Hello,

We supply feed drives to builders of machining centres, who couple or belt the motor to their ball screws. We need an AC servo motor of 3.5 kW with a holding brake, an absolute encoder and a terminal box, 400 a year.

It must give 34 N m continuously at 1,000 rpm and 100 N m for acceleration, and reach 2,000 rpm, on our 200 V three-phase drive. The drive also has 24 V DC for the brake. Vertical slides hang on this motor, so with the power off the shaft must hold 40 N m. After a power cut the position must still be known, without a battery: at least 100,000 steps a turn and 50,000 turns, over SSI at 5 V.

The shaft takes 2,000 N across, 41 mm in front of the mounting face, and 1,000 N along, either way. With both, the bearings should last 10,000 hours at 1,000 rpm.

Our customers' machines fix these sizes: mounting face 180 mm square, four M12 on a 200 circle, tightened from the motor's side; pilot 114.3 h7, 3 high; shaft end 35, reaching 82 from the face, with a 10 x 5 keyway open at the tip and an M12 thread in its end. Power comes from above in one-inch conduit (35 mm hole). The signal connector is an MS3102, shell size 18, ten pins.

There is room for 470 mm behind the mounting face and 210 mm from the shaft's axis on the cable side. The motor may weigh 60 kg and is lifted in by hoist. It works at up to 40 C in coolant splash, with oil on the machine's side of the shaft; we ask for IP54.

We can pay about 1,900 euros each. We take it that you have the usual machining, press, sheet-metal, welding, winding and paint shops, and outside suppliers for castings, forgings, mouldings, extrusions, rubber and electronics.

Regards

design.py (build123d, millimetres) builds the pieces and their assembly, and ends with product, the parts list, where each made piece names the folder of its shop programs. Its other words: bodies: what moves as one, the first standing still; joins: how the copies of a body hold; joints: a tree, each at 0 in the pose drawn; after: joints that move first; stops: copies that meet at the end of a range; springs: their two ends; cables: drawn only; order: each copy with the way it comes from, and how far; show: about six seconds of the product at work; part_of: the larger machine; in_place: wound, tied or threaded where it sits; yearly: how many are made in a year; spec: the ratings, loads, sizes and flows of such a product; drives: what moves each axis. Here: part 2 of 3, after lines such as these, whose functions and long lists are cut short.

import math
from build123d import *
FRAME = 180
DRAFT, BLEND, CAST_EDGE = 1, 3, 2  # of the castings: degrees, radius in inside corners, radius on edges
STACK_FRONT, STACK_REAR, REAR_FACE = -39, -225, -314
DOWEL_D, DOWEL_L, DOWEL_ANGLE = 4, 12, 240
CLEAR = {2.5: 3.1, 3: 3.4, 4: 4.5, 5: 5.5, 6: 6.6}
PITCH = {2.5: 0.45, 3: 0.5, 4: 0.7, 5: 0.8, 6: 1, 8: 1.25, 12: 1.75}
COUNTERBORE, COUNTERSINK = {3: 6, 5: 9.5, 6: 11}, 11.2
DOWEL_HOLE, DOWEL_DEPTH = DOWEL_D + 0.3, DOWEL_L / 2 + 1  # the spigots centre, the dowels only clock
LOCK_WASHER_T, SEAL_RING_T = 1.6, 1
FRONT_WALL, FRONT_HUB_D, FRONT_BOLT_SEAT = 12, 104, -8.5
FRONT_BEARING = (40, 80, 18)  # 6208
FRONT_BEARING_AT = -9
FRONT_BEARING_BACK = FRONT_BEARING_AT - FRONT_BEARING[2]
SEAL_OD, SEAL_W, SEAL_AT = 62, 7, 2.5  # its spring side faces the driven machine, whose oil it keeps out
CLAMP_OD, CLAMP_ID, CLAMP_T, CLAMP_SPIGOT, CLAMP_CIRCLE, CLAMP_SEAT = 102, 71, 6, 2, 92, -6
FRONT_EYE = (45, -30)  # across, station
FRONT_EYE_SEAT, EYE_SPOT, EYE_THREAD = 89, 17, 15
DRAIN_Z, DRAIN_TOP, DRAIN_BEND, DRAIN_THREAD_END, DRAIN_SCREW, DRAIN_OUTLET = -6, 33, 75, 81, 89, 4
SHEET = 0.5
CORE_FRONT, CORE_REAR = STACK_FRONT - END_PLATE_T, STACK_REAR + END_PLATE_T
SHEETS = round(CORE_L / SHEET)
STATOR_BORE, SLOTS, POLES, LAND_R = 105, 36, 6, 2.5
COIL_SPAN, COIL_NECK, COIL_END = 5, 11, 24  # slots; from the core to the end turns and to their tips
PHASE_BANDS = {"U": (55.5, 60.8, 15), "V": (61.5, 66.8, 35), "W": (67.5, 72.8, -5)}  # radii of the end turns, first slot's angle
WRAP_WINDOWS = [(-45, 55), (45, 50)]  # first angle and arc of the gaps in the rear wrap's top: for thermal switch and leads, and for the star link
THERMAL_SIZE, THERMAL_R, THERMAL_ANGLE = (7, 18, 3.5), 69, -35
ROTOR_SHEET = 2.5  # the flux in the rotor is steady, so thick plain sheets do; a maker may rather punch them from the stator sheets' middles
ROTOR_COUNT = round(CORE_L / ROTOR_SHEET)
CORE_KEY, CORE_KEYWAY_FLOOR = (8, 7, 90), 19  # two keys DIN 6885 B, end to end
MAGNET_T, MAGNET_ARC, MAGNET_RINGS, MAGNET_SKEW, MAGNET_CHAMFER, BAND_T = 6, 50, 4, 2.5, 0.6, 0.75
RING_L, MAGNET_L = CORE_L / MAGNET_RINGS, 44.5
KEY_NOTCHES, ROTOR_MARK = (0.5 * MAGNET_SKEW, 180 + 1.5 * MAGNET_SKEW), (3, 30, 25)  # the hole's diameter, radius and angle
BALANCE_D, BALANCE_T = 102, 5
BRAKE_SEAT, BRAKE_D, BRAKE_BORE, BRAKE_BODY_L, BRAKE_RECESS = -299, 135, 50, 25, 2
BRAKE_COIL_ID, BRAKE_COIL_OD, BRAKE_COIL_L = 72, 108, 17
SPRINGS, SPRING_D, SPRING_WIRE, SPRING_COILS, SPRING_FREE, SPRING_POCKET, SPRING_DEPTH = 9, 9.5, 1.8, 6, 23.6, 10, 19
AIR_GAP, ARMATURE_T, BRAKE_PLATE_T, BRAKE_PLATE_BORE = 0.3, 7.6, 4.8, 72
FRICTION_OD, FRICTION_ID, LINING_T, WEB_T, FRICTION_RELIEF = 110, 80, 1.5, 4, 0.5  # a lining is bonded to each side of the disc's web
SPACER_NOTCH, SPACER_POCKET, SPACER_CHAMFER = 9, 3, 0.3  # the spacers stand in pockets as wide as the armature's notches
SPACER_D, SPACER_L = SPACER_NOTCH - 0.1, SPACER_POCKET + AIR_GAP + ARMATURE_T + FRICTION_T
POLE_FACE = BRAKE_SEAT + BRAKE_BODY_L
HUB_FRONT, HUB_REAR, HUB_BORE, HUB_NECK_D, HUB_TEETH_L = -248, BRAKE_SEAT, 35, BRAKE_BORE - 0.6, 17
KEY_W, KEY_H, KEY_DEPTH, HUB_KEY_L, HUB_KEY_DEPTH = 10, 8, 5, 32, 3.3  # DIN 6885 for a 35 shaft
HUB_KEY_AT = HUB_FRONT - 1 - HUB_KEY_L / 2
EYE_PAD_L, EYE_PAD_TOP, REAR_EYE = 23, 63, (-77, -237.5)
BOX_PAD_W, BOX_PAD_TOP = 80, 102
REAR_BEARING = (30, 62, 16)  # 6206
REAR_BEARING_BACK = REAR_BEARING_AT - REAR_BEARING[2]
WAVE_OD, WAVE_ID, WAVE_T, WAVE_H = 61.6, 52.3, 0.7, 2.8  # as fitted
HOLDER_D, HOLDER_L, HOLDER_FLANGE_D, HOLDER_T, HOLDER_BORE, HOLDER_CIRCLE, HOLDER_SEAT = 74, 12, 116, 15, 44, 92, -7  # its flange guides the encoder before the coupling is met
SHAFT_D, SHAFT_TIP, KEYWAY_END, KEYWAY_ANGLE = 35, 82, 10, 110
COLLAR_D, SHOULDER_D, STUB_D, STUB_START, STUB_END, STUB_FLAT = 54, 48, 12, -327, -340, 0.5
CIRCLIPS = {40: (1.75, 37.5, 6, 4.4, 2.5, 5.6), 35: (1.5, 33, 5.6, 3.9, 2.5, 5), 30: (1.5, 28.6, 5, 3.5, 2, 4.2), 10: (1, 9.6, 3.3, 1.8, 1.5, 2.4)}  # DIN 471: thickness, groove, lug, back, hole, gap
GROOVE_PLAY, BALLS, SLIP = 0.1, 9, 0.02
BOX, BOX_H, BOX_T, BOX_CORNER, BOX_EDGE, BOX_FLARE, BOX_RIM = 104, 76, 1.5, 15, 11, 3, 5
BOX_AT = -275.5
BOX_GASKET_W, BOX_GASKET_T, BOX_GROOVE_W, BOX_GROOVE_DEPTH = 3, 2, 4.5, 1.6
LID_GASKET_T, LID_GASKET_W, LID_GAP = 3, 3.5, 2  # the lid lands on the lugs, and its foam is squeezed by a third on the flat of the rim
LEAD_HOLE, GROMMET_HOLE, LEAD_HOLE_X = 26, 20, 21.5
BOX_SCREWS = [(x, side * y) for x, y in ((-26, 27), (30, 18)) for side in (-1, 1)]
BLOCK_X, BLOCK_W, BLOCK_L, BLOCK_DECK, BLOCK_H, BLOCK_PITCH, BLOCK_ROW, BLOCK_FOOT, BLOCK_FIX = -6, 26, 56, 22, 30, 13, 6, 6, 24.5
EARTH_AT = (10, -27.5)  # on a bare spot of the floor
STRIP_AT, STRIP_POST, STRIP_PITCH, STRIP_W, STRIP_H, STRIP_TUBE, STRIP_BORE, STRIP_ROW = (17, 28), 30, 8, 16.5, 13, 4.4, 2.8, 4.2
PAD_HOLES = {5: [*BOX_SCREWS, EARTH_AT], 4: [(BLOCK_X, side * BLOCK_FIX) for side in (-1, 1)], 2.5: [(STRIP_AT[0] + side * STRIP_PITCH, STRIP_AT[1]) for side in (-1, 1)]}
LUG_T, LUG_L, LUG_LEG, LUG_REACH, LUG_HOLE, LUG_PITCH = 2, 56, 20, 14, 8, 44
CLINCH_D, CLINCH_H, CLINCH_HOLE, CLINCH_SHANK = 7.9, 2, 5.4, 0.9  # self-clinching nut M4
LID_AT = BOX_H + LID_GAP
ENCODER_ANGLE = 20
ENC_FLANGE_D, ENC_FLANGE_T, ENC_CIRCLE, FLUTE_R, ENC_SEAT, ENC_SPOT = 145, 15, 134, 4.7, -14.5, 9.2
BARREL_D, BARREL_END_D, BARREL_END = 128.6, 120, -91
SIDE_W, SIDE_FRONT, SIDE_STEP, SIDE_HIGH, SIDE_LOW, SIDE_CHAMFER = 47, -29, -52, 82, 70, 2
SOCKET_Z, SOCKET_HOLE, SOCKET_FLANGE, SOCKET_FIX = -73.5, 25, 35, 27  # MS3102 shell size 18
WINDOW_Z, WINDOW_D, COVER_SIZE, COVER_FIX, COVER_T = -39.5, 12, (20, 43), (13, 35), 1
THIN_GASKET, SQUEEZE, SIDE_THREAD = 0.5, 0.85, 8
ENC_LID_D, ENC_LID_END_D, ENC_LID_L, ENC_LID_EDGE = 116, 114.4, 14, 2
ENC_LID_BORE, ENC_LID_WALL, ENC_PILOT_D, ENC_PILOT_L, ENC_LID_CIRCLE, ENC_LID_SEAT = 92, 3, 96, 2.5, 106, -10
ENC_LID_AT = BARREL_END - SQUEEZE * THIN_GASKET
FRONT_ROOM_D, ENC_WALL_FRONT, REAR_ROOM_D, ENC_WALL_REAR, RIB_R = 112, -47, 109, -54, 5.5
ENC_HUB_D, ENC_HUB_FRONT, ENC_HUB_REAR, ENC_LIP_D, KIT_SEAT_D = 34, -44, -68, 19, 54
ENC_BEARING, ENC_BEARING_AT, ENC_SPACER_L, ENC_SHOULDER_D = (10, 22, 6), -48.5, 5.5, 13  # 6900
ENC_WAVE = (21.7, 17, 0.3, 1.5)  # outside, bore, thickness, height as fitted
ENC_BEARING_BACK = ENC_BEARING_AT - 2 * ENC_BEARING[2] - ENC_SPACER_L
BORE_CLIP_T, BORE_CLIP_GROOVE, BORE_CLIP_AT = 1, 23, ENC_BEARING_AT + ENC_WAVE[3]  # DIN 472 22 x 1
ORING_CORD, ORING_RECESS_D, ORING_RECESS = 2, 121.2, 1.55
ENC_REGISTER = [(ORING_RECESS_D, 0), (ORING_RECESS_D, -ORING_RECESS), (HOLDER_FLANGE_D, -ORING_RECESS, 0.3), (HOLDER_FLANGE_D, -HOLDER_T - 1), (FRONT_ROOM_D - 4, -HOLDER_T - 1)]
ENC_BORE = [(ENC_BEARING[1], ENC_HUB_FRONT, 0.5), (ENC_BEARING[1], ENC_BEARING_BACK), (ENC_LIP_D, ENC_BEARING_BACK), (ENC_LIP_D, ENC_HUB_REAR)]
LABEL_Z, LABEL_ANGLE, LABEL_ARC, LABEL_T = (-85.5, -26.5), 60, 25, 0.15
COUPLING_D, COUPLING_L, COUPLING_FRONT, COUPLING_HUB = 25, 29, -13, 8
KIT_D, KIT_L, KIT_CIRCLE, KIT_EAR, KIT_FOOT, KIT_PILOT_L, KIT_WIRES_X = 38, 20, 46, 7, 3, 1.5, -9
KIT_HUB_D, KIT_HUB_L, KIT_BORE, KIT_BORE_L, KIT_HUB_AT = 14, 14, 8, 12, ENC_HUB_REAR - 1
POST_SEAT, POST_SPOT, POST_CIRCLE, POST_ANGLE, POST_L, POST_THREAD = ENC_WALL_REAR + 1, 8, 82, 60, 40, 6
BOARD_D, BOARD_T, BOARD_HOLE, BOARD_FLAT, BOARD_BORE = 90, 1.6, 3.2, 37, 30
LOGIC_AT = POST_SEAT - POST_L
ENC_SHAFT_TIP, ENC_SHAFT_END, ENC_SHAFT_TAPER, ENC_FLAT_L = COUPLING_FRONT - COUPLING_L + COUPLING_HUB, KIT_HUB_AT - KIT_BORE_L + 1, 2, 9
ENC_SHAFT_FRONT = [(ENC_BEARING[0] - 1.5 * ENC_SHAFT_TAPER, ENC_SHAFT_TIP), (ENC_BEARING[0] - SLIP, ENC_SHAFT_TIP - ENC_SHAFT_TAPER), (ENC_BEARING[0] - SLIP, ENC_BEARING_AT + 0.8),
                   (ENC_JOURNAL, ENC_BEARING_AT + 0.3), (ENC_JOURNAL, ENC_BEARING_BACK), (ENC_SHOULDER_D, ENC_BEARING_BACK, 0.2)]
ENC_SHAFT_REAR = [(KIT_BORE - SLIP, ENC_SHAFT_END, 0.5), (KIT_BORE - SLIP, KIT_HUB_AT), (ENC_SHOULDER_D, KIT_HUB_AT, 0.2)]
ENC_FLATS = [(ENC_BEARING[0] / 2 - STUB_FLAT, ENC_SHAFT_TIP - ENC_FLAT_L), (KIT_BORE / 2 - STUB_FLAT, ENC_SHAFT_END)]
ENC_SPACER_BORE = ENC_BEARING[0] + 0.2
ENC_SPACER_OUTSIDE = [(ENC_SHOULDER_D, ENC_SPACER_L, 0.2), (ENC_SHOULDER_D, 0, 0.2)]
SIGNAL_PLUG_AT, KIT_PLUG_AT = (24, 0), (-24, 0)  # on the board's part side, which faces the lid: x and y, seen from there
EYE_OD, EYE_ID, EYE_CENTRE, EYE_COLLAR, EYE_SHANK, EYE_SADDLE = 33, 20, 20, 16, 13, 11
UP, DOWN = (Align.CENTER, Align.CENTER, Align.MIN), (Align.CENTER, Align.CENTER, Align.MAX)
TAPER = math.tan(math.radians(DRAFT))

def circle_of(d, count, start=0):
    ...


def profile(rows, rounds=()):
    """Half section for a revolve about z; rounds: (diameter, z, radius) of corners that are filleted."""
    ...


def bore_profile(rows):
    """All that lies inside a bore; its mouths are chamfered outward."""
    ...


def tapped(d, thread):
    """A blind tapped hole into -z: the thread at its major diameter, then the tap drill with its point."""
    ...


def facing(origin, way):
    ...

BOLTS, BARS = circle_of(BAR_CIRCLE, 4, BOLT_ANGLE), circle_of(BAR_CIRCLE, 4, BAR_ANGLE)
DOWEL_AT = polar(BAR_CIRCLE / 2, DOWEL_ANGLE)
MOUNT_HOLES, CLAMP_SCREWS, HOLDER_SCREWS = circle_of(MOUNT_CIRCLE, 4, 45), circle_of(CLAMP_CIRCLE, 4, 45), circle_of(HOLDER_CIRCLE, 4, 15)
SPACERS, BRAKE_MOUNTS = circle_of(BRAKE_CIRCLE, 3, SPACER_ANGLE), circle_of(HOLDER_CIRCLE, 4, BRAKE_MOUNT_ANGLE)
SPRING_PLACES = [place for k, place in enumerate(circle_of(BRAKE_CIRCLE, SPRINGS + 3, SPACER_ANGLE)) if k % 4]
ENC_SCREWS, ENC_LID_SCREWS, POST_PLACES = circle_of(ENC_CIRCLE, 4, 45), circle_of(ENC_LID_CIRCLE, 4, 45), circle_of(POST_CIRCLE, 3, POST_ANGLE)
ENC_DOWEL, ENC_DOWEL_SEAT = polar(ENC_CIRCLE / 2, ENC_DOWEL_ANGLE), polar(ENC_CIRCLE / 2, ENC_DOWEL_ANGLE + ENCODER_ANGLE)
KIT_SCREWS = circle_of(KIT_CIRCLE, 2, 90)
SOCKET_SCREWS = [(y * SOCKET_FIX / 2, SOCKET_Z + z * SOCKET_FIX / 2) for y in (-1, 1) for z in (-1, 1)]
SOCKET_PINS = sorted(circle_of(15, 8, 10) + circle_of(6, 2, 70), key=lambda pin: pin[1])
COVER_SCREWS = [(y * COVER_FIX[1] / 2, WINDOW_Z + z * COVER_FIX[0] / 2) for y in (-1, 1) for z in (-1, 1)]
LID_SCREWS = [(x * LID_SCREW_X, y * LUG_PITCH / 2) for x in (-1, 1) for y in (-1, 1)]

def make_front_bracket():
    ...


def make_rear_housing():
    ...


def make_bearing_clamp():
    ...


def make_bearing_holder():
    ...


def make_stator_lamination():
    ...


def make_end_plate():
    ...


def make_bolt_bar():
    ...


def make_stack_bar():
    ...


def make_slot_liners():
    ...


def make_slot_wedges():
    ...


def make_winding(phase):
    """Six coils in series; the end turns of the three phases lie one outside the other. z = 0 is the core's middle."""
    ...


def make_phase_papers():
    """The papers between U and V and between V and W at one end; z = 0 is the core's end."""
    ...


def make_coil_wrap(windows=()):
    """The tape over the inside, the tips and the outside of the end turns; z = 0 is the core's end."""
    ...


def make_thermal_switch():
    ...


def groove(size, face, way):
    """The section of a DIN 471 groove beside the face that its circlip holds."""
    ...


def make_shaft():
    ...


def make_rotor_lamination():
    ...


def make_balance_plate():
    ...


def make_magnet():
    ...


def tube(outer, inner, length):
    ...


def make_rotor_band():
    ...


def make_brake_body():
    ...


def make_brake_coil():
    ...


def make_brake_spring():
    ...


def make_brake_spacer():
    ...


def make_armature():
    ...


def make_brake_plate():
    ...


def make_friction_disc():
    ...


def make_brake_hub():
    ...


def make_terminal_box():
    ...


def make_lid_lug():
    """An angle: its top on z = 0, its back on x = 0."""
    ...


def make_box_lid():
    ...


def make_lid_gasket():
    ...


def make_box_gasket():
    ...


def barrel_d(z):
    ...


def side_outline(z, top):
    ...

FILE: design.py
def encoder_casting(stock=0):
    """The encoder housing's cast form: flange, tapered barrel, side block, and a wall with the bearing hub between two rooms."""
    end, flange, lean = BARREL_END - stock, -ENC_FLANGE_T, 4 * TAPER
    top = lambda height, z, last: height + (stock + (z - last) * TAPER if stock else 0)
    with BuildPart() as casting:
        rim = ENC_FLANGE_D + 2 * stock
        revolve(profile([(0, stock), (rim, stock), (rim + (0.8 if stock else 0), flange), (BARREL_D, flange), (barrel_d(end), end), (0, end)], [(BARREL_D, flange, 2)]), Axis.Z)
        loft([side_outline(z, top(SIDE_LOW, z, end)) for z in (SIDE_FRONT, end)], ruled=True)
        loft([side_outline(z, top(SIDE_HIGH, z, SIDE_STEP) - cut) for z, cut in ((SIDE_FRONT, 0), (SIDE_STEP + SIDE_CHAMFER, 0), (SIDE_STEP, SIDE_CHAMFER + stock))], ruled=True)
        # the side block's front corners are rounded, and it blends into the barrel
        fillet(casting.edges().filter_by(Axis.X).filter_by_position(Axis.Z, SIDE_FRONT - 0.01, SIDE_FRONT + 0.01), CAST_EDGE)
        fillet([edge for edge in casting.edges() if end + 1 < edge.center().Z < SIDE_FRONT + 1 and 0 < edge.center().X < BARREL_D / 2 and edge.is_interior], BLEND)
        # flutes for the screws' heads
        with Locations(*[(x, y, flange) for x, y in ENC_SCREWS]):
            Cone(FLUTE_R + (flange - end) * TAPER, FLUTE_R, flange - end, align=DOWN, mode=Mode.SUBTRACT)
        wall, hub, nose = FRONT_ROOM_D + lean * ENC_WALL_FRONT, ENC_HUB_D + 1, ENC_HUB_FRONT + stock
        revolve(profile([(0, stock), (FRONT_ROOM_D + lean * stock, stock), (wall, ENC_WALL_FRONT), (hub + 6, ENC_WALL_FRONT), (hub, ENC_HUB_FRONT), (hub - stock, nose), (0, nose)] if stock else
                        [(0, 0), (FRONT_ROOM_D, 0), (wall, ENC_WALL_FRONT), (hub + 6, ENC_WALL_FRONT), (hub, nose), (0, nose)], [(wall, ENC_WALL_FRONT, 3)]), Axis.Z, mode=Mode.SUBTRACT)
        with BuildPart(mode=Mode.SUBTRACT):
            wall, tail, root = REAR_ROOM_D + lean * (BARREL_END - ENC_WALL_REAR), ENC_HUB_REAR - stock, KIT_SEAT_D + lean * (ENC_WALL_REAR - ENC_HUB_REAR)
            revolve(profile([(0, end), (REAR_ROOM_D + lean * stock, end), (wall, ENC_WALL_REAR), (root, ENC_WALL_REAR), (KIT_SEAT_D - lean * stock, tail), (0, tail)],
                            [(wall, ENC_WALL_REAR, BLEND), (root, ENC_WALL_REAR, BLEND)]), Axis.Z)
            # ribs for the lid's screws
            with Locations(*[(x, y, ENC_WALL_REAR) for x, y in ENC_LID_SCREWS]):
                Cone(RIB_R - 1.5 * stock * TAPER, RIB_R + 1.5 * (ENC_WALL_REAR - BARREL_END) * TAPER, ENC_WALL_REAR - end, align=DOWN, mode=Mode.SUBTRACT)
    return casting.part


def make_encoder_housing():
    with BuildPart() as housing:
        add(encoder_casting())
        revolve(profile([(0, 0), *ENC_REGISTER, (0, ENC_REGISTER[-1][1])]), Axis.Z, mode=Mode.SUBTRACT)
        revolve(bore_profile(ENC_BORE), Axis.Z, mode=Mode.SUBTRACT)
        with Locations((0, 0, BORE_CLIP_AT)):
            Cylinder(BORE_CLIP_GROOVE / 2, BORE_CLIP_T + GROOVE_PLAY, align=UP, mode=Mode.SUBTRACT)
        with Locations((0, 0, BARREL_END)):
            Cylinder(ENC_PILOT_D / 2, ENC_PILOT_L + 0.5, align=UP, mode=Mode.SUBTRACT)
        with Locations(*[(x, y, ENC_SEAT) for x, y in ENC_SCREWS]):
            Cylinder(CLEAR[5] / 2, ENC_FLANGE_T, align=UP, mode=Mode.SUBTRACT)
            Cylinder(ENC_SPOT / 2, 1, align=DOWN, mode=Mode.SUBTRACT)
        with Locations(ENC_DOWEL):
            Cylinder(DOWEL_HOLE / 2, DOWEL_DEPTH, align=DOWN, mode=Mode.SUBTRACT)
        with Locations(*[facing((x, y, z), (0, 0, -1)) for places, z in ((ENC_LID_SCREWS, BARREL_END), (KIT_SCREWS, ENC_HUB_REAR)) for x, y in places]):
            add(tapped(3, SIDE_THREAD), mode=Mode.SUBTRACT)
        with Locations(*[(x, y, POST_SEAT) for x, y in POST_PLACES]):
            Cylinder(POST_SPOT / 2, 2, align=DOWN, mode=Mode.SUBTRACT)
            Cylinder(3 / 2, ENC_WALL_FRONT - POST_SEAT, align=UP, mode=Mode.SUBTRACT)
        for top, z, d, screws in ((SIDE_LOW, SOCKET_Z, SOCKET_HOLE, SOCKET_SCREWS), (SIDE_HIGH, WINDOW_Z, WINDOW_D, COVER_SCREWS)):
            with Locations(facing((top, 0, z), (1, 0, 0))):
                Cylinder(d / 2, top - 50, align=DOWN, mode=Mode.SUBTRACT)
            with Locations(*[facing((top, *place), (1, 0, 0)) for place in screws]):
                add(tapped(3, SIDE_THREAD), mode=Mode.SUBTRACT)
    return housing.part


ENC_LID_INSIDE = [(ENC_LID_BORE, ENC_PILOT_L), (ENC_LID_BORE, ENC_LID_WALL - ENC_LID_L), (0, ENC_LID_WALL - ENC_LID_L)]
ENC_LID_OUTSIDE = [(ENC_PILOT_D - 0.1, ENC_PILOT_L, 0.5), (ENC_PILOT_D - 0.1, 0), (ENC_LID_D, 0, 0.3), (ENC_LID_END_D, -ENC_LID_L)]


def make_encoder_lid():
    with BuildPart() as lid:
        revolve(profile([*ENC_LID_OUTSIDE, (0, -ENC_LID_L), *ENC_LID_INSIDE[::-1]], [(ENC_LID_END_D, -ENC_LID_L, ENC_LID_EDGE)]), Axis.Z)
        with Locations(*[facing((x, y, -ENC_LID_L), (0, 0, -1)) for x, y in ENC_LID_SCREWS]):
            CounterBoreHole(CLEAR[3] / 2, COUNTERBORE[3] / 2, ENC_LID_L + ENC_LID_SEAT)
    return lid.part


def make_encoder_gasket():
    with BuildPart() as gasket:
        with BuildSketch():
            Circle(ENC_LID_D / 2)
            Circle(ENC_PILOT_D / 2 + 0.1, mode=Mode.SUBTRACT)
            with Locations(*ENC_LID_SCREWS):
                Circle(CLEAR[3] / 2, mode=Mode.SUBTRACT)
        extrude(amount=THIN_GASKET)
    return gasket.part


def make_window_cover():
    with BuildPart() as cover:
        with BuildSketch():
            RectangleRounded(*COVER_SIZE, 2)
            with GridLocations(*COVER_FIX, 2, 2):
                Circle(CLEAR[3] / 2, mode=Mode.SUBTRACT)
        extrude(amount=COVER_T)
    return cover.part


def make_window_gasket():
    with BuildPart() as gasket:
        with BuildSketch():
            RectangleRounded(*COVER_SIZE, 2)
            with GridLocations(*COVER_FIX, 2, 2):
                Circle(CLEAR[3] / 2, mode=Mode.SUBTRACT)
        extrude(amount=THIN_GASKET)
    return gasket.part


def make_encoder_shaft():
    with BuildPart() as shaft:
        revolve(profile([(0, ENC_SHAFT_TIP), *ENC_SHAFT_FRONT, *ENC_SHAFT_REAR[::-1], (0, ENC_SHAFT_END)]), Axis.Z)
        revolve(groove(ENC_BEARING[0], ENC_BEARING_AT, 1), Axis.Z, mode=Mode.SUBTRACT)
        with Locations(*[(face, 0, z) for face, z in ENC_FLATS]):
            Box(ENC_SHOULDER_D, ENC_SHOULDER_D, ENC_FLAT_L, align=(Align.MIN, Align.CENTER, Align.MIN), mode=Mode.SUBTRACT)
        with Locations(facing((0, 0, ENC_SHAFT_END), (0, 0, -1))):
            add(tapped(3, SIDE_THREAD), mode=Mode.SUBTRACT)
    return shaft.part


def make_encoder_spacer():
    with BuildPart() as spacer:
        revolve(profile([*ENC_SPACER_OUTSIDE, (ENC_SPACER_BORE, 0), (ENC_SPACER_BORE, ENC_SPACER_L)]), Axis.Z)
    return spacer.part


def make_logic_board():
    with BuildPart() as board:
        add(tube(BOARD_D, BOARD_BORE, BOARD_T))  # the kit's plug comes up through the middle
        split(bisect_by=Plane.YZ.offset(BOARD_FLAT), keep=Keep.BOTTOM)  # the signal wires pass here
        with Locations(*POST_PLACES):
            Hole(BOARD_HOLE / 2)
    return board.part


# ======== Bought parts

def make_encoder_kit():
    """The kit's fixed part; z = 0 is its seat, and z runs to the lid."""
    room = KIT_HUB_D + 1
    with BuildPart() as kit:
        revolve(profile([(room, -KIT_PILOT_L), (ENC_LIP_D - 0.05, -KIT_PILOT_L, 0.5), (ENC_LIP_D - 0.05, 0), (KIT_D, 0), (KIT_D, KIT_L, 1), (10, KIT_L), (10, KIT_L - 1), (room, KIT_L - 1)]), Axis.Z)
        with BuildSketch():
            SlotOverall(KIT_CIRCLE + KIT_EAR, KIT_EAR, rotation=90)
            Circle(room / 2, mode=Mode.SUBTRACT)
            with Locations(*KIT_SCREWS):
                Circle(CLEAR[3] / 2, mode=Mode.SUBTRACT)
        extrude(amount=KIT_FOOT)
    return kit.part


def make_encoder_kit_hub():
    """The kit's turning part, with the flat in its bore."""
    with BuildPart() as hub:
        revolve(profile([(KIT_BORE, 0, 0.3), (KIT_HUB_D, 0), (KIT_HUB_D, KIT_HUB_L), (CLEAR[3], KIT_HUB_L), (CLEAR[3], KIT_BORE_L), (KIT_BORE, KIT_BORE_L)]), Axis.Z)
        with Locations((KIT_BORE / 2 - STUB_FLAT + SLIP, 0, KIT_BORE_L)):
            Box(1, KIT_BORE, ENC_FLAT_L, align=(Align.MIN, Align.CENTER, Align.MAX))
    return hub.part


def make_plug(poles):
    """A side-entry JST PH socket with its keyed plug in it; the row runs along y, and the wires leave along x."""
    with BuildPart() as plug:
        Box(7.6, 2 * poles + 1.9, 2.8, align=UP)
        with Locations((1.5, 0, 0.6)):
            Box(6.6, 2 * poles + 0.8, 4.2, align=UP)
    return plug.part


def make_coupling():
    r, hub, folds = COUPLING_D, COUPLING_HUB, 4
    step = (COUPLING_L - 2 * hub) / folds
    waves = [(d, -hub - step * (k + f)) for k in range(folds) for d, f in ((18, 0.1), (r - 1, 0.35), (r - 1, 0.65), (18, 0.9))]
    with BuildPart() as coupling:
        revolve(profile([(STUB_D, 0, 0.4), (r, 0, 0.5), (r, -hub), (18, -hub), *waves, (18, hub - COUPLING_L), (r, hub - COUPLING_L), (r, -COUPLING_L, 0.5), (ENC_BEARING[0], -COUPLING_L, 0.4),
                         (ENC_BEARING[0], hub - COUPLING_L), (17, hub - COUPLING_L), (17, -hub), (STUB_D, -hub)]), Axis.Z)
        with Locations(facing((0, 0, -hub / 2), (0, 1, 0)), facing((0, 0, hub / 2 - COUPLING_L), (1, 0, 0))):
            Cylinder(4 / 2, r, align=UP, mode=Mode.SUBTRACT)
    return coupling.part


def make_connector():
    with BuildPart() as connector:
        with BuildSketch():
            RectangleRounded(SOCKET_FLANGE, SOCKET_FLANGE, 4)
            with GridLocations(SOCKET_FIX, SOCKET_FIX, 2, 2):
                Circle(1.6, mode=Mode.SUBTRACT)
        extrude(amount=3)
        revolve(profile([(0, -9), (24.6, -9, 0.5), (24.6, 3), (28.6, 3), (28.6, 21, 0.6), (24, 21), (24, 6), (0, 6)]), Axis.Z)
        with Locations((0, 12, 6)):
            Box(2, 2.4, 14, align=UP)  # key
        with Locations(*[(x, y, -13) for x, y in SOCKET_PINS]):
            Cylinder(0.8, 28, align=UP)  # pins and their solder cups
    return connector.part


def make_connector_gasket():
    with BuildPart() as gasket:
        with BuildSketch():
            RectangleRounded(SOCKET_FLANGE, SOCKET_FLANGE, 4)
            Circle(SOCKET_HOLE / 2, mode=Mode.SUBTRACT)
            with GridLocations(SOCKET_FIX, SOCKET_FIX, 2, 2):
                Circle(1.6, mode=Mode.SUBTRACT)
        extrude(amount=THIN_GASKET)
    return gasket.part


def make_connector_cap():
    with BuildPart() as cap:
        revolve(profile([(28.6, 0), (30.6, 0), (30.6, 12.5), (32, 12.5), (32, 14), (0, 14), (0, 13), (28.3, 13)], [(32, 14, 0.7)]), Axis.Z)
    return cap.part


def make_label():
    with BuildPart() as label:
        revolve(profile([(barrel_d(z) + 2 * t, z) for z, t in ((LABEL_Z[0], 0.02), (LABEL_Z[0], LABEL_T), (LABEL_Z[1], LABEL_T), (LABEL_Z[1], 0.02))]), Axis.Z, LABEL_ARC)
    return label.part


def make_eyebolt():
    wire = (EYE_OD - EYE_ID) / 2
    with BuildPart() as eyebolt:
        revolve(profile([(0, -EYE_SHANK), (8, -EYE_SHANK, 0.8), (8, 0), (EYE_COLLAR, 0, 0.4), (EYE_COLLAR, 2), (EYE_COLLAR + 2, 8), (EYE_COLLAR - 2, EYE_SADDLE), (0, EYE_SADDLE)], [(EYE_COLLAR + 2, 8, 3)]), Axis.Z)
        with Locations(Location((0, 0, EYE_CENTRE), (90, 0, 0))):
            Torus(EYE_OD / 2 - wire / 2, wire / 2)
    return eyebolt.part


def make_inner_ring(bore, outside, width):
    with BuildPart() as ring:
        add(tube(bore + 0.3 * (outside - bore), bore, width))
        chamfer(ring.edges().filter_by(GeomType.CIRCLE).group_by(SortBy.RADIUS)[0], 0.3)
        with Locations(*[(x, y, width / 2) for x, y in circle_of((outside + bore) / 2, BALLS, 20)]):
            Sphere(0.15 * (outside - bore))
    return ring.part


def make_outer_ring(bore, outside, width):
    """With both seals."""
    lip, race, seal = bore + 0.3 * (outside - bore) + 0.2, outside - 0.3 * (outside - bore), 0.08 * width
    room = [(lip, width - seal), (race, width - seal), (race, seal), (lip, seal)]
    with BuildPart() as ring:
        revolve(profile([(outside, 0, 0.3), (outside, width, 0.3), (race, width), (race, width - 0.2), (lip, width - 0.2), *room, (lip, 0.2), (race, 0.2), (race, 0)]), Axis.Z)
        with Locations((0, 0, width / 2)):
            Torus((outside + bore) / 4, 0.15 * (outside - bore) + 0.02, mode=Mode.SUBTRACT)
    return ring.part


def make_shaft_seal():
    r, h, w = FRONT_BEARING[0] / 2, (SEAL_OD - FRONT_BEARING[0]) / 2, SEAL_W
    ring = [(0.93, 0), (1, 0.1), (1, 0.9), (0.93, 1), (0.76, 1), (0.72, 0.95), (0.72, 0.28)]
    lip = [(0.3, 0.28), (0.25, 0.42), (0.3, 0.56), (0.3, 0.76), (0.36, 0.8), (0.36, 0.88), (0.3, 0.95), (0.23, 0.95), (0, 0.72), (0.205, 0.28), (0.22, 0)]
    with BuildPart() as seal:
        with BuildSketch(Plane.XZ):
            with BuildLine():
                Polyline(*[(r + a * h, b * w) for a, b in ring], *[(r + a * w, b * w) for a, b in lip], close=True)
            make_face()
            with Locations((r + 0.34 * w, 0.66 * w)):
                Circle(0.07 * w)  # garter spring
            with BuildLine():
                Polyline(*[(r + a * w, b * w) for a, b in [(0.25, 0.02), (0.25, 0.2), (0, 0.1), (0, 0.04)]], close=True)  # second lip, which keeps the first one's grease in
            make_face()
        revolve(axis=Axis.Z)
    return seal.part


def make_wave_washer(outside, bore, thickness, height):
    wave, turns = (height - thickness) / 2, [math.radians(10 * k) for k in range(36)]
    rim = lambda d: Edge.make_spline([(d / 2 * math.cos(a), d / 2 * math.sin(a), wave + wave * math.cos(3 * a)) for a in turns], periodic=True)
    with BuildPart() as washer:
        extrude(Face.make_surface_from_curves(rim(bore), rim(outside)), amount=thickness, dir=(0, 0, 1))
    return washer.part


def make_circlip(size):
    t, floor, lug, back, hole, gap = CIRCLIPS[size]
    inner, across = floor / 2, gap / 2 + hole
    with BuildPart() as ring:
        with BuildSketch():
            with Locations((0, 0.2 * back)):
                Circle(inner + 0.8 * back)
            with Locations((-across, -0.6 * inner), (across, -0.6 * inner)):
                Rectangle(2 * hole, inner + lug, align=(Align.CENTER, Align.MAX))
            Circle(inner + lug, mode=Mode.INTERSECT)
            Circle(inner, mode=Mode.SUBTRACT)
            Rectangle(gap, inner + 2 * lug, align=(Align.CENTER, Align.MAX), mode=Mode.SUBTRACT)
            with Locations(*[(side * across, -math.sqrt((inner + lug - hole) ** 2 - across**2)) for side in (-1, 1)]):
                Circle(hole / 2, mode=Mode.SUBTRACT)
        extrude(amount=t)
    return ring.part


def make_bore_circlip():
    outer, back, gap = BORE_CLIP_GROOVE / 2, 2.5, 5.1
    with BuildPart() as ring:
        with BuildSketch():
            Circle(outer)
            with Locations((0, -0.2 * back)):
                Circle(outer - 0.8 * back, mode=Mode.SUBTRACT)
            with Locations((-4.4, -8.5), (4.4, -8.5)):
                Circle(1.8)
                Circle(0.9, mode=Mode.SUBTRACT)
            Rectangle(gap, 2 * outer, align=(Align.CENTER, Align.MAX), mode=Mode.SUBTRACT)
        extrude(amount=BORE_CLIP_T)
    return ring.part


def make_key():
    with BuildPart() as key:
        with BuildSketch():
            SlotOverall(HUB_KEY_L, KEY_W)
        extrude(amount=KEY_H)
        chamfer(key.faces().sort_by(Axis.Z)[0].edges() + key.faces().sort_by(Axis.Z)[-1].edges(), 0.5)
    return key.part

def make_core_key():
    with BuildPart() as key:
        Box(CORE_KEY[1], CORE_KEY[0], CORE_KEY[2] - 0.2, align=(Align.MIN, Align.CENTER, Align.CENTER))
        chamfer(key.edges().filter_by(Axis.Z), 0.4)
    return key.part


def make_dowel():
    with BuildPart() as dowel:
        Cylinder(DOWEL_D / 2, DOWEL_L, align=UP)
        chamfer(dowel.edges().filter_by(GeomType.CIRCLE), 0.4)
    return dowel.part


def make_oring():
    with BuildPart() as ring:
        Torus((HOLDER_FLANGE_D + ORING_CORD) / 2, ORING_CORD / 2)
    return ring.part


def make_grommet():
    with BuildPart() as grommet:
        rim, bore = GROMMET_HOLE + 5, GROMMET_HOLE - 5
        revolve(profile([(bore, 1.5, 0.3), (rim, 1.5, 0.6), (rim, 0), (GROMMET_HOLE, 0), (GROMMET_HOLE, -BOX_T), (rim, -BOX_T), (rim, -BOX_T - 1.5, 0.6), (bore, -BOX_T - 1.5, 0.3)]), Axis.Z)
    return grommet.part


HEADS = {"ISO4762": {3: (5.5, 3, 2.5), 4: (7, 4, 3), 5: (8.5, 5, 4), 6: (10, 6, 5)}, "ISO7045": {2.5: (5, 2.1), 3: (5.6, 2.4), 4: (8, 3.1), 5: (9.5, 3.7)}}


def make_screw(standard, d, length):
    tip = [(0, -length), (d, -length, 0.12 * d)]
    with BuildPart() as screw:
        if standard == "ISO7045":
            head, high = HEADS[standard][d]
            revolve(profile([*tip, (d, 0), (head, 0), (head, high), (0, high)], [(head, high, 0.55 * high)]), Axis.Z)
            with BuildSketch(Plane.XY.offset(high)):
                Rectangle(0.5 * head, 0.12 * head)
                Rectangle(0.12 * head, 0.5 * head)
            extrude(amount=-0.55 * high, mode=Mode.SUBTRACT)
        else:
            head, high, key = HEADS[standard][d] if standard == "ISO4762" else (2.24 * d, 0, 0.6 * d) if standard == "ISO10642" else (d, 0, 0.5 * d)
            top = [(d, 0), (head, 0), (head, high, 0.1 * d)] if high else [(d, (d - head) / 2), (head, 0)] if head > d else [(d, 0)]
            revolve(profile([*tip, *top, (0, high)]), Axis.Z)
            with BuildSketch(Plane.XY.offset(high)):
                RegularPolygon(key / 2, 6, major_radius=False)
            extrude(amount=-0.5 * d, mode=Mode.SUBTRACT)
    return screw.part


def make_clinch_nut():
    with BuildPart() as nut:
        Cylinder(CLINCH_D / 2, CLINCH_H, align=UP)
        Cylinder(CLINCH_HOLE / 2, CLINCH_SHANK, align=DOWN)
        Hole(4 / 2)
    return nut.part


def make_lock_washer(outside, bore):
    with BuildPart() as washer:
        add(tube(outside, bore, LOCK_WASHER_T))
        with Locations(Location((outside / 2, 0, LOCK_WASHER_T / 2), (30, 0, 0))):
            Box(outside / 2, 0.3, 4 * LOCK_WASHER_T, mode=Mode.SUBTRACT)
    return washer.part


def make_standoff(d, across, length):
    pitch = PITCH[d]
    with BuildPart() as standoff:
        Cylinder(0.59 * across, length, align=UP)
        chamfer(standoff.edges().filter_by(GeomType.CIRCLE), 0.08 * across)
        with BuildSketch():
            RegularPolygon(across / 2, 6, major_radius=False, rotation=30)
        extrude(amount=length, mode=Mode.INTERSECT)
        with Locations((0, 0, length)):
            Cylinder(d / 2, POST_THREAD, align=DOWN, mode=Mode.SUBTRACT)
        Cylinder(d / 2 - 0.65 * pitch, 1.5 * pitch, align=DOWN)  # undercut
        with Locations((0, 0, -1.5 * pitch)):
            Cylinder(d / 2, POST_THREAD - 1.5 * pitch, align=DOWN)
        chamfer(standoff.edges().group_by(Axis.Z)[0], 0.6 * pitch)
    return standoff.part


BLOCK_SCREWS = [(row * BLOCK_ROW, pole * BLOCK_PITCH) for row in (1, -1) for pole in (1, 0, -1)]


def make_terminal_block():
    with BuildPart() as barrier:
        Box(BLOCK_W / 2, BLOCK_L, BLOCK_FOOT, align=UP)
        Box(BLOCK_W, 3 * BLOCK_PITCH, BLOCK_DECK - 2, align=UP)
        with GridLocations(0, BLOCK_PITCH, 1, 4):
            Box(BLOCK_W, 1.6, BLOCK_H, align=UP)
        with Locations((0, -BLOCK_FIX), (0, BLOCK_FIX)):
            Hole(CLEAR[4] / 2)
        with Locations(*[(x, y, BLOCK_DECK - 2) for x, y in BLOCK_SCREWS]):
            Cylinder(3, 7, align=DOWN, mode=Mode.SUBTRACT)
            with Locations((0, 0, -3)):
                Cylinder(4, 1, align=DOWN, mode=Mode.SUBTRACT)
    return barrier.part


def make_block_links():
    with BuildPart() as links:
        with Locations((0, 0, BLOCK_DECK)):
            with GridLocations(0, BLOCK_PITCH, 1, 3):
                Box(BLOCK_W - 4, 10, 2, align=DOWN)
            with Locations(*BLOCK_SCREWS):
                Cylinder(3, 6, align=DOWN)
                with Locations((0, 0, -5)):
                    Cylinder(4, 1, align=DOWN)  # collar, moulded in
                Cylinder(2.5, 6, align=DOWN, mode=Mode.SUBTRACT)
    return links.part


RING_T, RING_EYE, RING_BARREL, RING_NECK, RING_END = 1, 10, 5.6, 9, 15  # DIN 46234 5-6


def make_ring_terminal():
    with BuildPart() as terminal:
        with BuildSketch():
            Circle(RING_EYE / 2)
            Rectangle(RING_NECK + 0.6, 0.85 * RING_BARREL, align=(Align.MIN, Align.CENTER))
            Circle(5.3 / 2, mode=Mode.SUBTRACT)
        extrude(amount=RING_T)
        with BuildSketch(Plane.YZ.offset(RING_NECK)):
            with Locations((0, RING_BARREL / 2)):
                Circle(RING_BARREL / 2)
                Circle(RING_BARREL / 2 - RING_T, mode=Mode.SUBTRACT)
        extrude(amount=RING_END - RING_NECK)
    return terminal.part


STRIP_MID = 1.2 + STRIP_TUBE / 2
STRIP_SCREWS = [((pole - 1.5) * STRIP_PITCH, row * STRIP_ROW) for pole in range(4) for row in (-1, 1)]


def make_strip_housing():
    with BuildPart() as housing:
        Box(4 * STRIP_PITCH - 3, 5.1, 2.5, align=UP)
        with GridLocations(STRIP_PITCH, 1, 4, 1):
            Box(STRIP_PITCH - 1, STRIP_W, STRIP_TUBE + 2, align=UP)
        with Locations(*STRIP_SCREWS):
            Cylinder(3, STRIP_H, align=UP)
        with GridLocations(STRIP_PITCH, 1, 3, 1):
            Hole(2.7 / 2)
        with GridLocations(STRIP_PITCH, 1, 4, 1):
            with Locations(Location((0, 0, STRIP_MID), (90, 0, 0))):
                Cylinder(STRIP_TUBE / 2 + 0.03, STRIP_W + 1, mode=Mode.SUBTRACT)
        with Locations(*[(x, y, STRIP_MID) for x, y in STRIP_SCREWS]):
            Cylinder(2.25, STRIP_H, align=UP, mode=Mode.SUBTRACT)
    return housing.part


def make_strip_tubes():
    with BuildPart() as tubes:
        with GridLocations(STRIP_PITCH, 1, 4, 1):
            with Locations(Location((0, 0, STRIP_MID), (90, 0, 0))):
                Cylinder(STRIP_TUBE / 2, STRIP_W - 4)
                Cylinder(STRIP_BORE / 2, STRIP_W, mode=Mode.SUBTRACT)
        with Locations(*[(x, y, STRIP_MID) for x, y in STRIP_SCREWS]):
            Cylinder(1.28, STRIP_H, align=UP, mode=Mode.SUBTRACT)
    return tubes.part


def make_strip_screws():
    with BuildPart() as screws:
        with Locations(*[(x, y, STRIP_H - 1.5) for x, y in STRIP_SCREWS]):
            Cylinder(1.25, STRIP_H - 1.5 - STRIP_MID - STRIP_BORE / 2, align=DOWN)
            Cylinder(2, 1.75, align=DOWN)
            Box(5, 0.8, 1.8, mode=Mode.SUBTRACT)
    return screws.part


# ======== Places

MOTOR = Location(Plane((0, 0, FRAME / 2), x_dir=(0, 1, 0), z_dir=(1, 0, 0)))
ROTOR = MOTOR * Rot(0, 0, KEYWAY_ANGLE)
ENCODER = MOTOR * Pos(0, 0, REAR_FACE) * Rot(0, 0, ENCODER_ANGLE)
TERMINALS = Location(Plane((BOX_AT, BOX_PAD_TOP, FRAME / 2), x_dir=(1, 0, 0), z_dir=(0, 1, 0)))
FLIP = Rot(180, 0, 0)
KIT, LOGIC = ENCODER * Pos(0, 0, ENC_HUB_REAR) * FLIP, ENCODER * Pos(0, 0, LOGIC_AT) * FLIP
SIDE = ENCODER * Rot(0, 90, 0)  # z leaves the side block, x runs to the lid
GASKET_GAP = SQUEEZE * THIN_GASKET
SOCKET = SIDE * Pos(-SOCKET_Z, 0, SIDE_LOW + GASKET_GAP)
COVER = SIDE * Pos(-WINDOW_Z, 0, SIDE_HIGH + GASKET_GAP)
BLOCK, STRIP = TERMINALS * Pos(BLOCK_X, 0, BOX_T), TERMINALS * Pos(*STRIP_AT, BOX_T + STRIP_POST)
ARMATURE_AT, BRAKE_PLATE_AT = POLE_FACE + AIR_GAP, POLE_FACE - SPACER_POCKET + SPACER_L


def at(z, place=(0, 0), frame=MOTOR):
    return frame * Pos(*place, z)


def rotor_sheet_at(k):
    """The sheets of the two front rings lie face up and those of the rear rings face down; the outer rings hang on the second notch."""
    ring = k * MAGNET_RINGS // ROTOR_COUNT
    return at(CORE_FRONT - k * ROTOR_SHEET, frame=ROTOR) * (FLIP if ring > 1 else Pos(0, 0, -ROTOR_SHEET)) * Rot(0, 0, -KEY_NOTCHES[ring in (0, 3)])


if __name__ == "__main__":
    stator_lamination, rotor_lamination, end_plate, balance_plate, magnet = make_stator_lamination(), make_rotor_lamination(), make_end_plate(), make_balance_plate(), make_magnet()
    bolt_bar, stack_bar, dowel, eyebolt, spring, spacer, lug = make_bolt_bar(), make_stack_bar(), make_dowel(), make_eyebolt(), make_brake_spring(), make_brake_spacer(), make_lid_lug()
    front_bolt, rear_bolt, clamp_screw, brake_screw, holder_screw, encoder_screw = (make_screw("ISO4762", *size) for size in ((6, 50), (6, 110), (5, 30), (5, 30), (5, 16), (5, 25)))
    box_screw, block_screw, strip_screw, lid_screw, small_screw, side_screw, terminal_screw = (make_screw("ISO7045", *size) for size in ((5, 10), (4, 16), (2.5, 12), (4, 8), (3, 6), (3, 10), (5, 8)))
    plate_screw, cap_screw, kit_screw, set_screw = make_screw("ISO10642", 5, 30), make_screw("ISO4762", 3, 16), make_screw("ISO4762", 3, 10), make_screw("ISO4026", 4, 6)
    washer_6, washer_5, ring_terminal = make_lock_washer(9.9, 6.1), make_lock_washer(8.8, 5.1), make_ring_terminal()
    copper_5, copper_4, clinch_nut = tube(8.9, 5.2, SEAL_RING_T), tube(7.9, 4.2, SEAL_RING_T), make_clinch_nut()
    encoder_inner, encoder_outer = make_inner_ring(*ENC_BEARING), make_outer_ring(*ENC_BEARING)
    long_post, strip_post = make_standoff(3, 5.5, POST_L), make_standoff(2.5, 5, STRIP_POST)
    papers, core_key, lining = make_phase_papers(), make_core_key(), tube(FRICTION_OD, FRICTION_ID, LINING_T)
    core_middle, encoder_bearings = (CORE_FRONT + CORE_REAR) / 2, (ENC_BEARING_BACK, ENC_BEARING_AT - ENC_BEARING[2])
    assembly = Compound(children=[
        MOTOR * make_front_bracket(),  # Front bracket-1
        at(DRAIN_Z, (0, -DRAIN_SCREW)) * Rot(90, 0, 0) * make_screw("ISO4026", 5, 6),  # Drain screw-1
        at(STACK_REAR) * make_rear_housing(),  # Rear housing-1
        at(CORE_REAR) * FLIP * end_plate,  # End plate-1
        at(CORE_FRONT) * end_plate,  # End plate-2
        *[at(STACK_REAR, p) * bolt_bar for p in BOLTS],  # Bolt bar
        *[at(STACK_REAR, p) * stack_bar for p in BARS],  # Stack bar
        *[at(CORE_REAR + k * SHEET) * stator_lamination for k in range(SHEETS)],  # Stator lamination
        at(CORE_REAR) * make_slot_liners(),  # Slot liners-1
        at(CORE_REAR) * make_slot_wedges(),  # Slot wedges-1
        at(core_middle) * make_winding("U"),  # Winding U-1
        at(core_middle) * make_winding("V"),  # Winding V-1
        at(core_middle) * make_winding("W"),  # Winding W-1
        *[place * papers for place in (at(CORE_FRONT), at(CORE_REAR) * FLIP)],  # Phase papers
        at(CORE_FRONT) * make_coil_wrap(),  # Front coil wrap-1
        at(CORE_REAR) * FLIP * make_coil_wrap(WRAP_WINDOWS),  # Rear coil wrap-1
        at(CORE_REAR - COIL_END) * Rot(0, 0, THERMAL_ANGLE) * Pos(THERMAL_R, 0) * make_thermal_switch(),  # Thermal switch-1
        *[at(z - DOWEL_L / 2, p) * dowel for z, p in ((STACK_FRONT, DOWEL_AT), (STACK_REAR, DOWEL_AT), (REAR_FACE, ENC_DOWEL_SEAT))],  # Dowel
        *[at(FRONT_BOLT_SEAT, p) * washer_6 for p in BOLTS],  # Front bolt washer
        *[at(FRONT_BOLT_SEAT + LOCK_WASHER_T, p) * front_bolt for p in BOLTS],  # Front bolt
        *[at(REAR_FACE, p) * FLIP * washer_6 for p in BOLTS],  # Rear bolt washer
        *[at(REAR_FACE - LOCK_WASHER_T, p) * FLIP * rear_bolt for p in BOLTS],  # Rear bolt
        Pos(FRONT_EYE[1], FRONT_EYE[0], FRAME / 2 + FRONT_EYE_SEAT) * Rot(0, 0, -6) * eyebolt,  # Eyebolt-1
        Pos(REAR_EYE[1], REAR_EYE[0], FRAME / 2 + EYE_PAD_TOP) * Rot(0, 0, 10) * eyebolt,  # Eyebolt-2
        ROTOR * make_shaft(),  # Shaft-1
        *[at(z, frame=ROTOR) * balance_plate for z in (CORE_FRONT, CORE_REAR - BALANCE_T)],  # Balance plate
        *[at(core_middle + side * CORE_KEY[2] / 2, (CORE_KEYWAY_FLOOR, 0), ROTOR) * core_key for side in (1, -1)],  # Core key
        *[rotor_sheet_at(k) * rotor_lamination for k in range(ROTOR_COUNT)],  # Rotor lamination
        *[at(CORE_FRONT - (ring + 1) * RING_L, frame=ROTOR) * Rot(0, 0, 360 * pole / POLES + (ring - 1.5) * MAGNET_SKEW) * magnet for ring in range(MAGNET_RINGS) for pole in range(POLES)],  # Magnet
        at(CORE_REAR) * make_rotor_band(),  # Rotor band-1
        at(FRONT_BEARING_BACK) * make_inner_ring(*FRONT_BEARING),  # Front bearing inner ring-1
        at(FRONT_BEARING_BACK) * make_outer_ring(*FRONT_BEARING),  # Front bearing outer ring-1
        at(FRONT_BEARING_AT) * make_circlip(FRONT_BEARING[0]),  # Front circlip-1
        at(FRONT_BEARING_BACK - CLAMP_SPIGOT - CLAMP_T) * make_bearing_clamp(),  # Bearing clamp-1
        *[at(CLAMP_SEAT, p) * copper_5 for p in CLAMP_SCREWS],  # Clamp sealing ring
        *[at(CLAMP_SEAT + SEAL_RING_T, p) * clamp_screw for p in CLAMP_SCREWS],  # Clamp screw
        at(SEAL_AT - SEAL_W) * make_shaft_seal(),  # Shaft seal-1
        at(REAR_BEARING_BACK) * make_inner_ring(*REAR_BEARING),  # Rear bearing inner ring-1
        at(REAR_BEARING_BACK) * make_outer_ring(*REAR_BEARING),  # Rear bearing outer ring-1
        at(REAR_BEARING_BACK) * FLIP * make_circlip(REAR_BEARING[0]),  # Rear circlip-1
        at(REAR_BEARING_BACK - WAVE_H) * make_wave_washer(WAVE_OD, WAVE_ID, WAVE_T, WAVE_H),  # Wave washer-1
        at(REAR_FACE) * make_bearing_holder(),  # Bearing holder-1
        *[at(REAR_FACE + HOLDER_SEAT, p) * FLIP * washer_5 for p in HOLDER_SCREWS],  # Holder washer
        *[at(REAR_FACE + HOLDER_SEAT - LOCK_WASHER_T, p) * FLIP * holder_screw for p in HOLDER_SCREWS],  # Holder screw
        at(BRAKE_SEAT) * make_brake_body(),  # Brake body-1
        at(POLE_FACE - BRAKE_COIL_L) * make_brake_coil(),  # Brake coil-1
        *[at(REAR_FACE + HOLDER_SEAT, p) * FLIP * washer_5 for p in BRAKE_MOUNTS],  # Brake washer
        *[at(REAR_FACE + HOLDER_SEAT - LOCK_WASHER_T, p) * FLIP * brake_screw for p in BRAKE_MOUNTS],  # Brake screw
        *[at(POLE_FACE - SPRING_DEPTH, p) * spring for p in SPRING_PLACES],  # Brake spring
        *[at(POLE_FACE - SPACER_POCKET, p) * spacer for p in SPACERS],  # Brake spacer
        at(ARMATURE_AT) * make_armature(),  # Armature-1
        at(ARMATURE_AT + ARMATURE_T, frame=ROTOR) * make_friction_disc(),  # Friction disc-1
        *[at(ARMATURE_AT + ARMATURE_T + z, frame=ROTOR) * lining for z in (0, LINING_T + WEB_T)],  # Friction lining
        at(BRAKE_PLATE_AT) * make_brake_plate(),  # Brake plate-1
        *[at(BRAKE_PLATE_AT + BRAKE_PLATE_T, p) * plate_screw for p in SPACERS],  # Brake plate screw
        at(HUB_REAR, frame=ROTOR) * make_brake_hub(),  # Brake hub-1
        at(HUB_KEY_AT, (HUB_BORE / 2 - KEY_DEPTH, 0), ROTOR) * Rot(0, 90, 0) * make_key(),  # Hub key-1
        at(HUB_REAR) * FLIP * make_circlip(HUB_BORE),  # Hub circlip-1
        at(-BOX_GROOVE_DEPTH, frame=TERMINALS) * make_box_gasket(),  # Box gasket-1
        TERMINALS * make_terminal_box(),  # Terminal box-1
        *[TERMINALS * Rot(0, 0, turn) * Pos(BOX / 2 - BOX_T, 0, LID_AT) * lug for turn in (0, 180)],  # Lid lug
        *[at(LID_AT - LUG_T, p, TERMINALS) * FLIP * clinch_nut for p in LID_SCREWS],  # Lid nut
        at(BOX_T, (LEAD_HOLE_X, 0), TERMINALS) * make_grommet(),  # Grommet-1
        *[at(BOX_T, p, TERMINALS) * box_screw for p in BOX_SCREWS],  # Box screw
        at(BOX_T, EARTH_AT, TERMINALS) * washer_5,  # Earth washer-1
        at(BOX_T + LOCK_WASHER_T, EARTH_AT, TERMINALS) * make_screw("ISO7045", 5, 12),  # Earth screw-1
        BLOCK * make_terminal_block(),  # Terminal block-1
        BLOCK * make_block_links(),  # Terminal links-1
        *[at(BOX_T + BLOCK_FOOT, p, TERMINALS) * block_screw for p in PAD_HOLES[4]],  # Block screw
        *[at(BLOCK_DECK, p, BLOCK) * ring_terminal for p in BLOCK_SCREWS[:3]],  # Ring terminal
        *[at(BLOCK_DECK + RING_T * (p[0] > 0), p, BLOCK) * terminal_screw for p in BLOCK_SCREWS],  # Terminal screw
        *[at(BOX_T, p, TERMINALS) * strip_post for p in PAD_HOLES[2.5]],  # Strip post
        STRIP * make_strip_housing(),  # Strip housing-1
        STRIP * make_strip_tubes(),  # Strip tubes-1
        STRIP * make_strip_screws(),  # Strip clamps-1
        *[at(BOX_T + STRIP_POST + STRIP_TUBE + 2, p, TERMINALS) * strip_screw for p in PAD_HOLES[2.5]],  # Strip screw
        at(LID_AT - LID_GASKET_T, frame=TERMINALS) * make_lid_gasket(),  # Lid gasket-1
        at(LID_AT, frame=TERMINALS) * make_box_lid(),  # Box lid-1
        *[at(LID_AT + BOX_T, p, TERMINALS) * copper_4 for p in LID_SCREWS],  # Lid sealing ring
        *[at(LID_AT + BOX_T + SEAL_RING_T, p, TERMINALS) * lid_screw for p in LID_SCREWS],  # Lid screw
        at(COUPLING_FRONT, frame=ENCODER) * make_coupling(),  # Coupling-1
        at(COUPLING_FRONT - COUPLING_HUB / 2, (0, STUB_D / 2 - STUB_FLAT + 6), ENCODER) * Rot(-90, 0, 0) * set_screw,  # Set screw-1
        at(COUPLING_FRONT - COUPLING_L + COUPLING_HUB / 2, (ENC_FLATS[0][0] + 6, 0), ENCODER) * Rot(0, 90, 0) * set_screw,  # Set screw-2
        at(-ORING_RECESS / 2, frame=ENCODER) * make_oring(),  # O-ring-1
        ENCODER * make_encoder_housing(),  # Encoder housing-1
        *[at(ENC_SEAT, p, ENCODER) * FLIP * washer_5 for p in ENC_SCREWS],  # Encoder washer
        *[at(ENC_SEAT - LOCK_WASHER_T, p, ENCODER) * FLIP * encoder_screw for p in ENC_SCREWS],  # Encoder screw
        *[at(z, frame=ENCODER) * encoder_inner for z in encoder_bearings],  # Encoder bearing inner ring
        *[at(z, frame=ENCODER) * encoder_outer for z in encoder_bearings],  # Encoder bearing outer ring
        at(ENC_BEARING_BACK + ENC_BEARING[2], frame=ENCODER) * make_encoder_spacer(),  # Encoder spacer-1
        at(ENC_BEARING_AT, frame=ENCODER) * make_wave_washer(*ENC_WAVE),  # Encoder wave washer-1
        at(BORE_CLIP_AT, frame=ENCODER) * make_bore_circlip(),  # Bore circlip-1
        ENCODER * make_encoder_shaft(),  # Encoder shaft-1
        at(ENC_BEARING_AT, frame=ENCODER) * make_circlip(ENC_BEARING[0]),  # Encoder circlip-1
        KIT * make_encoder_kit(),  # Encoder kit-1
        at(KIT_HUB_AT, frame=ENCODER) * FLIP * make_encoder_kit_hub(),  # Encoder kit hub-1
        *[at(KIT_FOOT, p, KIT) * kit_screw for p in KIT_SCREWS],  # Kit screw
        at(KIT_HUB_AT - KIT_HUB_L, frame=ENCODER) * FLIP * make_screw("ISO4762", 3, 8),  # Kit hub screw-1
        *[at(POST_SEAT, p, ENCODER) * FLIP * long_post for p in POST_PLACES],  # Long post
        LOGIC * make_logic_board(),  # Logic board-1
        at(BOARD_T, SIGNAL_PLUG_AT, LOGIC) * make_plug(10),  # Signal plug-1
        at(BOARD_T, KIT_PLUG_AT, LOGIC) * make_plug(6),  # Kit plug-1
        *[at(LOGIC_AT - BOARD_T, p, ENCODER) * FLIP * small_screw for p in POST_PLACES],  # Board screw
        at(BARREL_END - THIN_GASKET, frame=ENCODER) * make_encoder_gasket(),  # Encoder gasket-1
        at(ENC_LID_AT, frame=ENCODER) * make_encoder_lid(),  # Encoder lid-1
        *[at(ENC_LID_AT + ENC_LID_SEAT, p, ENCODER) * FLIP * cap_screw for p in ENC_LID_SCREWS],  # Encoder lid screw
        at(-GASKET_GAP, frame=SOCKET) * make_connector_gasket(),  # Connector gasket-1
        SOCKET * make_connector(),  # Connector-1
        *[at(SIDE_LOW + GASKET_GAP + 3, (-z, y), SIDE) * side_screw for y, z in SOCKET_SCREWS],  # Connector screw
        at(8, frame=SOCKET) * make_connector_cap(),  # Connector cap-1
        at(-GASKET_GAP, frame=COVER) * make_window_gasket(),  # Window gasket-1
        COVER * make_window_cover(),  # Window cover-1
        *[at(SIDE_HIGH + GASKET_GAP + COVER_T, (-z, y), SIDE) * small_screw for y, z in COVER_SCREWS],  # Cover screw
        ENCODER * Rot(0, 0, LABEL_ANGLE) * make_label(),  # Label-1
    ])


# ======== Product

def copies(name, count):
    return [f"{name}-{k + 1}" for k in range(count)]


def put(names, way, travel, **more):
    return {"put": names if isinstance(names, list) else [names], "from": list(way), "travel": travel, **more}


def point(frame, x, y, z):
    return [round(v, 2) for v in (frame * Pos(x, y, z)).position]


def heading(frame, x, y, z):
    return [round(v, 3) for v in (frame * Pos(x, y, z)).position - frame.position]


def lead(d, colour, *stops):
    """A wire through (frame, place, direction) stops."""
    return {"d": d, "finish": f"{colour} plastic", "through": [["frame", point(frame, *place), heading(frame, *way)] for frame, place, way in stops]}


def made(name, material, finish):
    return {name: {"folder": name.lower().replace(" ", "_"), "material": material, "finish": finish}}


def bought(name, what, material=None, finish=None, grams=None, **more):
    return {name: {"bought": what, **{k: v for k, v in (("material", material), ("finish", finish), ("grams", grams)) if v}, **more}}


def thread(male, d, start, end):
    return {"male": male, "d": d, "pitch": PITCH[d], "from": list(start), "to": list(end)}


def bearing(name, what, inner, outer):
    return bought(f"{name} inner ring", what, "bearing steel 100Cr6", "bright steel", inner) | bought(f"{name} outer ring", what, "bearing steel 100Cr6", "bright steel", outer)


def circlip(name, size, grams):
    t, floor = CIRCLIPS[size][:2]
    return bought(name, f"shaft circlip DIN 471 {size} x {t}, groove {floor} x {t + GROOVE_PLAY:g}", "spring steel", "blackened spring steel", grams, flexible=True)


def standoff(name, d, across, length, grams):
    return bought(name, f"male-female hexagon standoff M{d:g} x {length} + {POST_THREAD}, {across:g} across flats, brass", "brass", "brass", grams,
                  threads=[thread(True, d, (0, 0, -1.5 * PITCH[d]), (0, 0, -POST_THREAD)), thread(False, d, (0, 0, length), (0, 0, length - POST_THREAD))])


BLACK, RED, ZINC = "#35373d paint", "#d3202f paint", "zinc steel"
FRONT, REAR, OUT, TOP = (1, 0, 0), (-1, 0, 0), (0, 1, 0), (0, 0, 1)
SIDEWAYS, KEYWAY_WAY = heading(ENCODER, 1, 0, 0), heading(ROTOR, 1, 0, 0)
AXIS = [0, 0, FRAME / 2]
STATOR_SHEETS, ROTOR_SHEETS, MAGNETS = copies("Stator lamination", SHEETS), copies("Rotor lamination", ROTOR_COUNT), copies("Magnet", MAGNET_RINGS * POLES)
PACKS = [STATOR_SHEETS[k:k + 20] for k in range(0, SHEETS, 20)]
RINGS = [ROTOR_SHEETS[k * ROTOR_COUNT // MAGNET_RINGS:(k + 1) * ROTOR_COUNT // MAGNET_RINGS] for k in range(MAGNET_RINGS)]
ALL_BARS, WINDINGS = copies("Bolt bar", 4) + copies("Stack bar", 4), [f"Winding {phase}-1" for phase in PHASE_BANDS]
WIRE = "enamelled copper wire, class F, 5 x 1.2 mm in hand, six coils of 6 turns, 200 V 27 A, 80 A peak"
BARRIER, STRIP_NAME = "barrier terminal block, 3 poles, M5, 600 V, 75 A", "terminal strip, 4 poles, 2.5 mm2, 450 V, 24 A"
KIT_NAME = "absolute encoder kit 38 x 20, bore 8 with flat, 17 bits a turn, 16 bits of turns without a battery, SSI and A/B, settable zero, 5 V 0.1 A, -40 to 115 C"
LEAD_Z, STRIP_MOUTH = CORE_REAR - COIL_END - 2.1, (STRIP_W - 4) / 2
SWITCH = MOTOR * Rot(0, 0, THERMAL_ANGLE) * Pos(THERMAL_R, 0, CORE_REAR - COIL_END - THERMAL_SIZE[2] / 2)
THIN_X = [LEAD_HOLE_X - 6.3 + 1.75 * pole for pole in range(4)]  # the four thin leads pass the grommet side by side


def to_block(side):
    """A phase lead, from the grommet in one arch into its lug."""
    lug = BLOCK * Pos(BLOCK_ROW + RING_END, 0, BLOCK_DECK + RING_BARREL / 2)
    return [(TERMINALS, (LEAD_HOLE_X + 3.5 - 2 * abs(side), -4.2 * side, 0), (0.35, 0, 1)), (lug, (14 - 0.5 * abs(side), -8.7 * side, -13.3), (0, -0.5 * side, 1)),
            (lug, (10 - 0.5 * abs(side), -12.1 * side, -4), (-1, -0.3 * side, 1)), (lug, (0, -BLOCK_PITCH * side, 0), (-1, 0, 0))]


def to_strip(pole):
    """A thin lead, from the grommet between the strip's posts, up behind the strip and into one of its poles."""
    x, mouth = THIN_X[pole], (pole - 1.5) * STRIP_PITCH
    return [(TERMINALS, (x, 0, 2), (0, 0, 1)), (TERMINALS, (x, 7, 9), (0, 1, 0)), (TERMINALS, (x, STRIP_AT[1] + 4, 9), (0, 1, 0)),
            (STRIP, ((x - STRIP_AT[0] + mouth) / 2, 18, -9), (0.4 * mouth, 0, 12)), (STRIP, (mouth, STRIP_W / 2, STRIP_MID), (0, -1, 0)), (STRIP, (mouth, STRIP_MOUTH, STRIP_MID), (0, -1, 0))]


product = {
    "name": "AC servo motor, 180 frame, with brake and absolute encoder",
    "yearly": 400,
    "pieces": {
        **made("Front bracket", "aluminium A356", BLACK),
        **made("Rear housing", "aluminium A356", BLACK),
        **made("End plate", "mild steel S235", BLACK),
        **made("Bolt bar", "mild steel S235", "steel"),
        **made("Stack bar", "mild steel S235", "steel"),
        **made("Stator lamination", "electrical steel M400-50A", BLACK),
        **made("Shaft", "steel C45", "bright steel"),
        **made("Rotor lamination", "steel DC01", "grey steel"),
        **made("Balance plate", "stainless steel 303", "stainless steel"),
        **made("Bearing clamp", "mild steel S235", ZINC),
        **made("Bearing holder", "steel C45", "blackened steel"),
        **made("Brake body", "mild steel S235", ZINC),
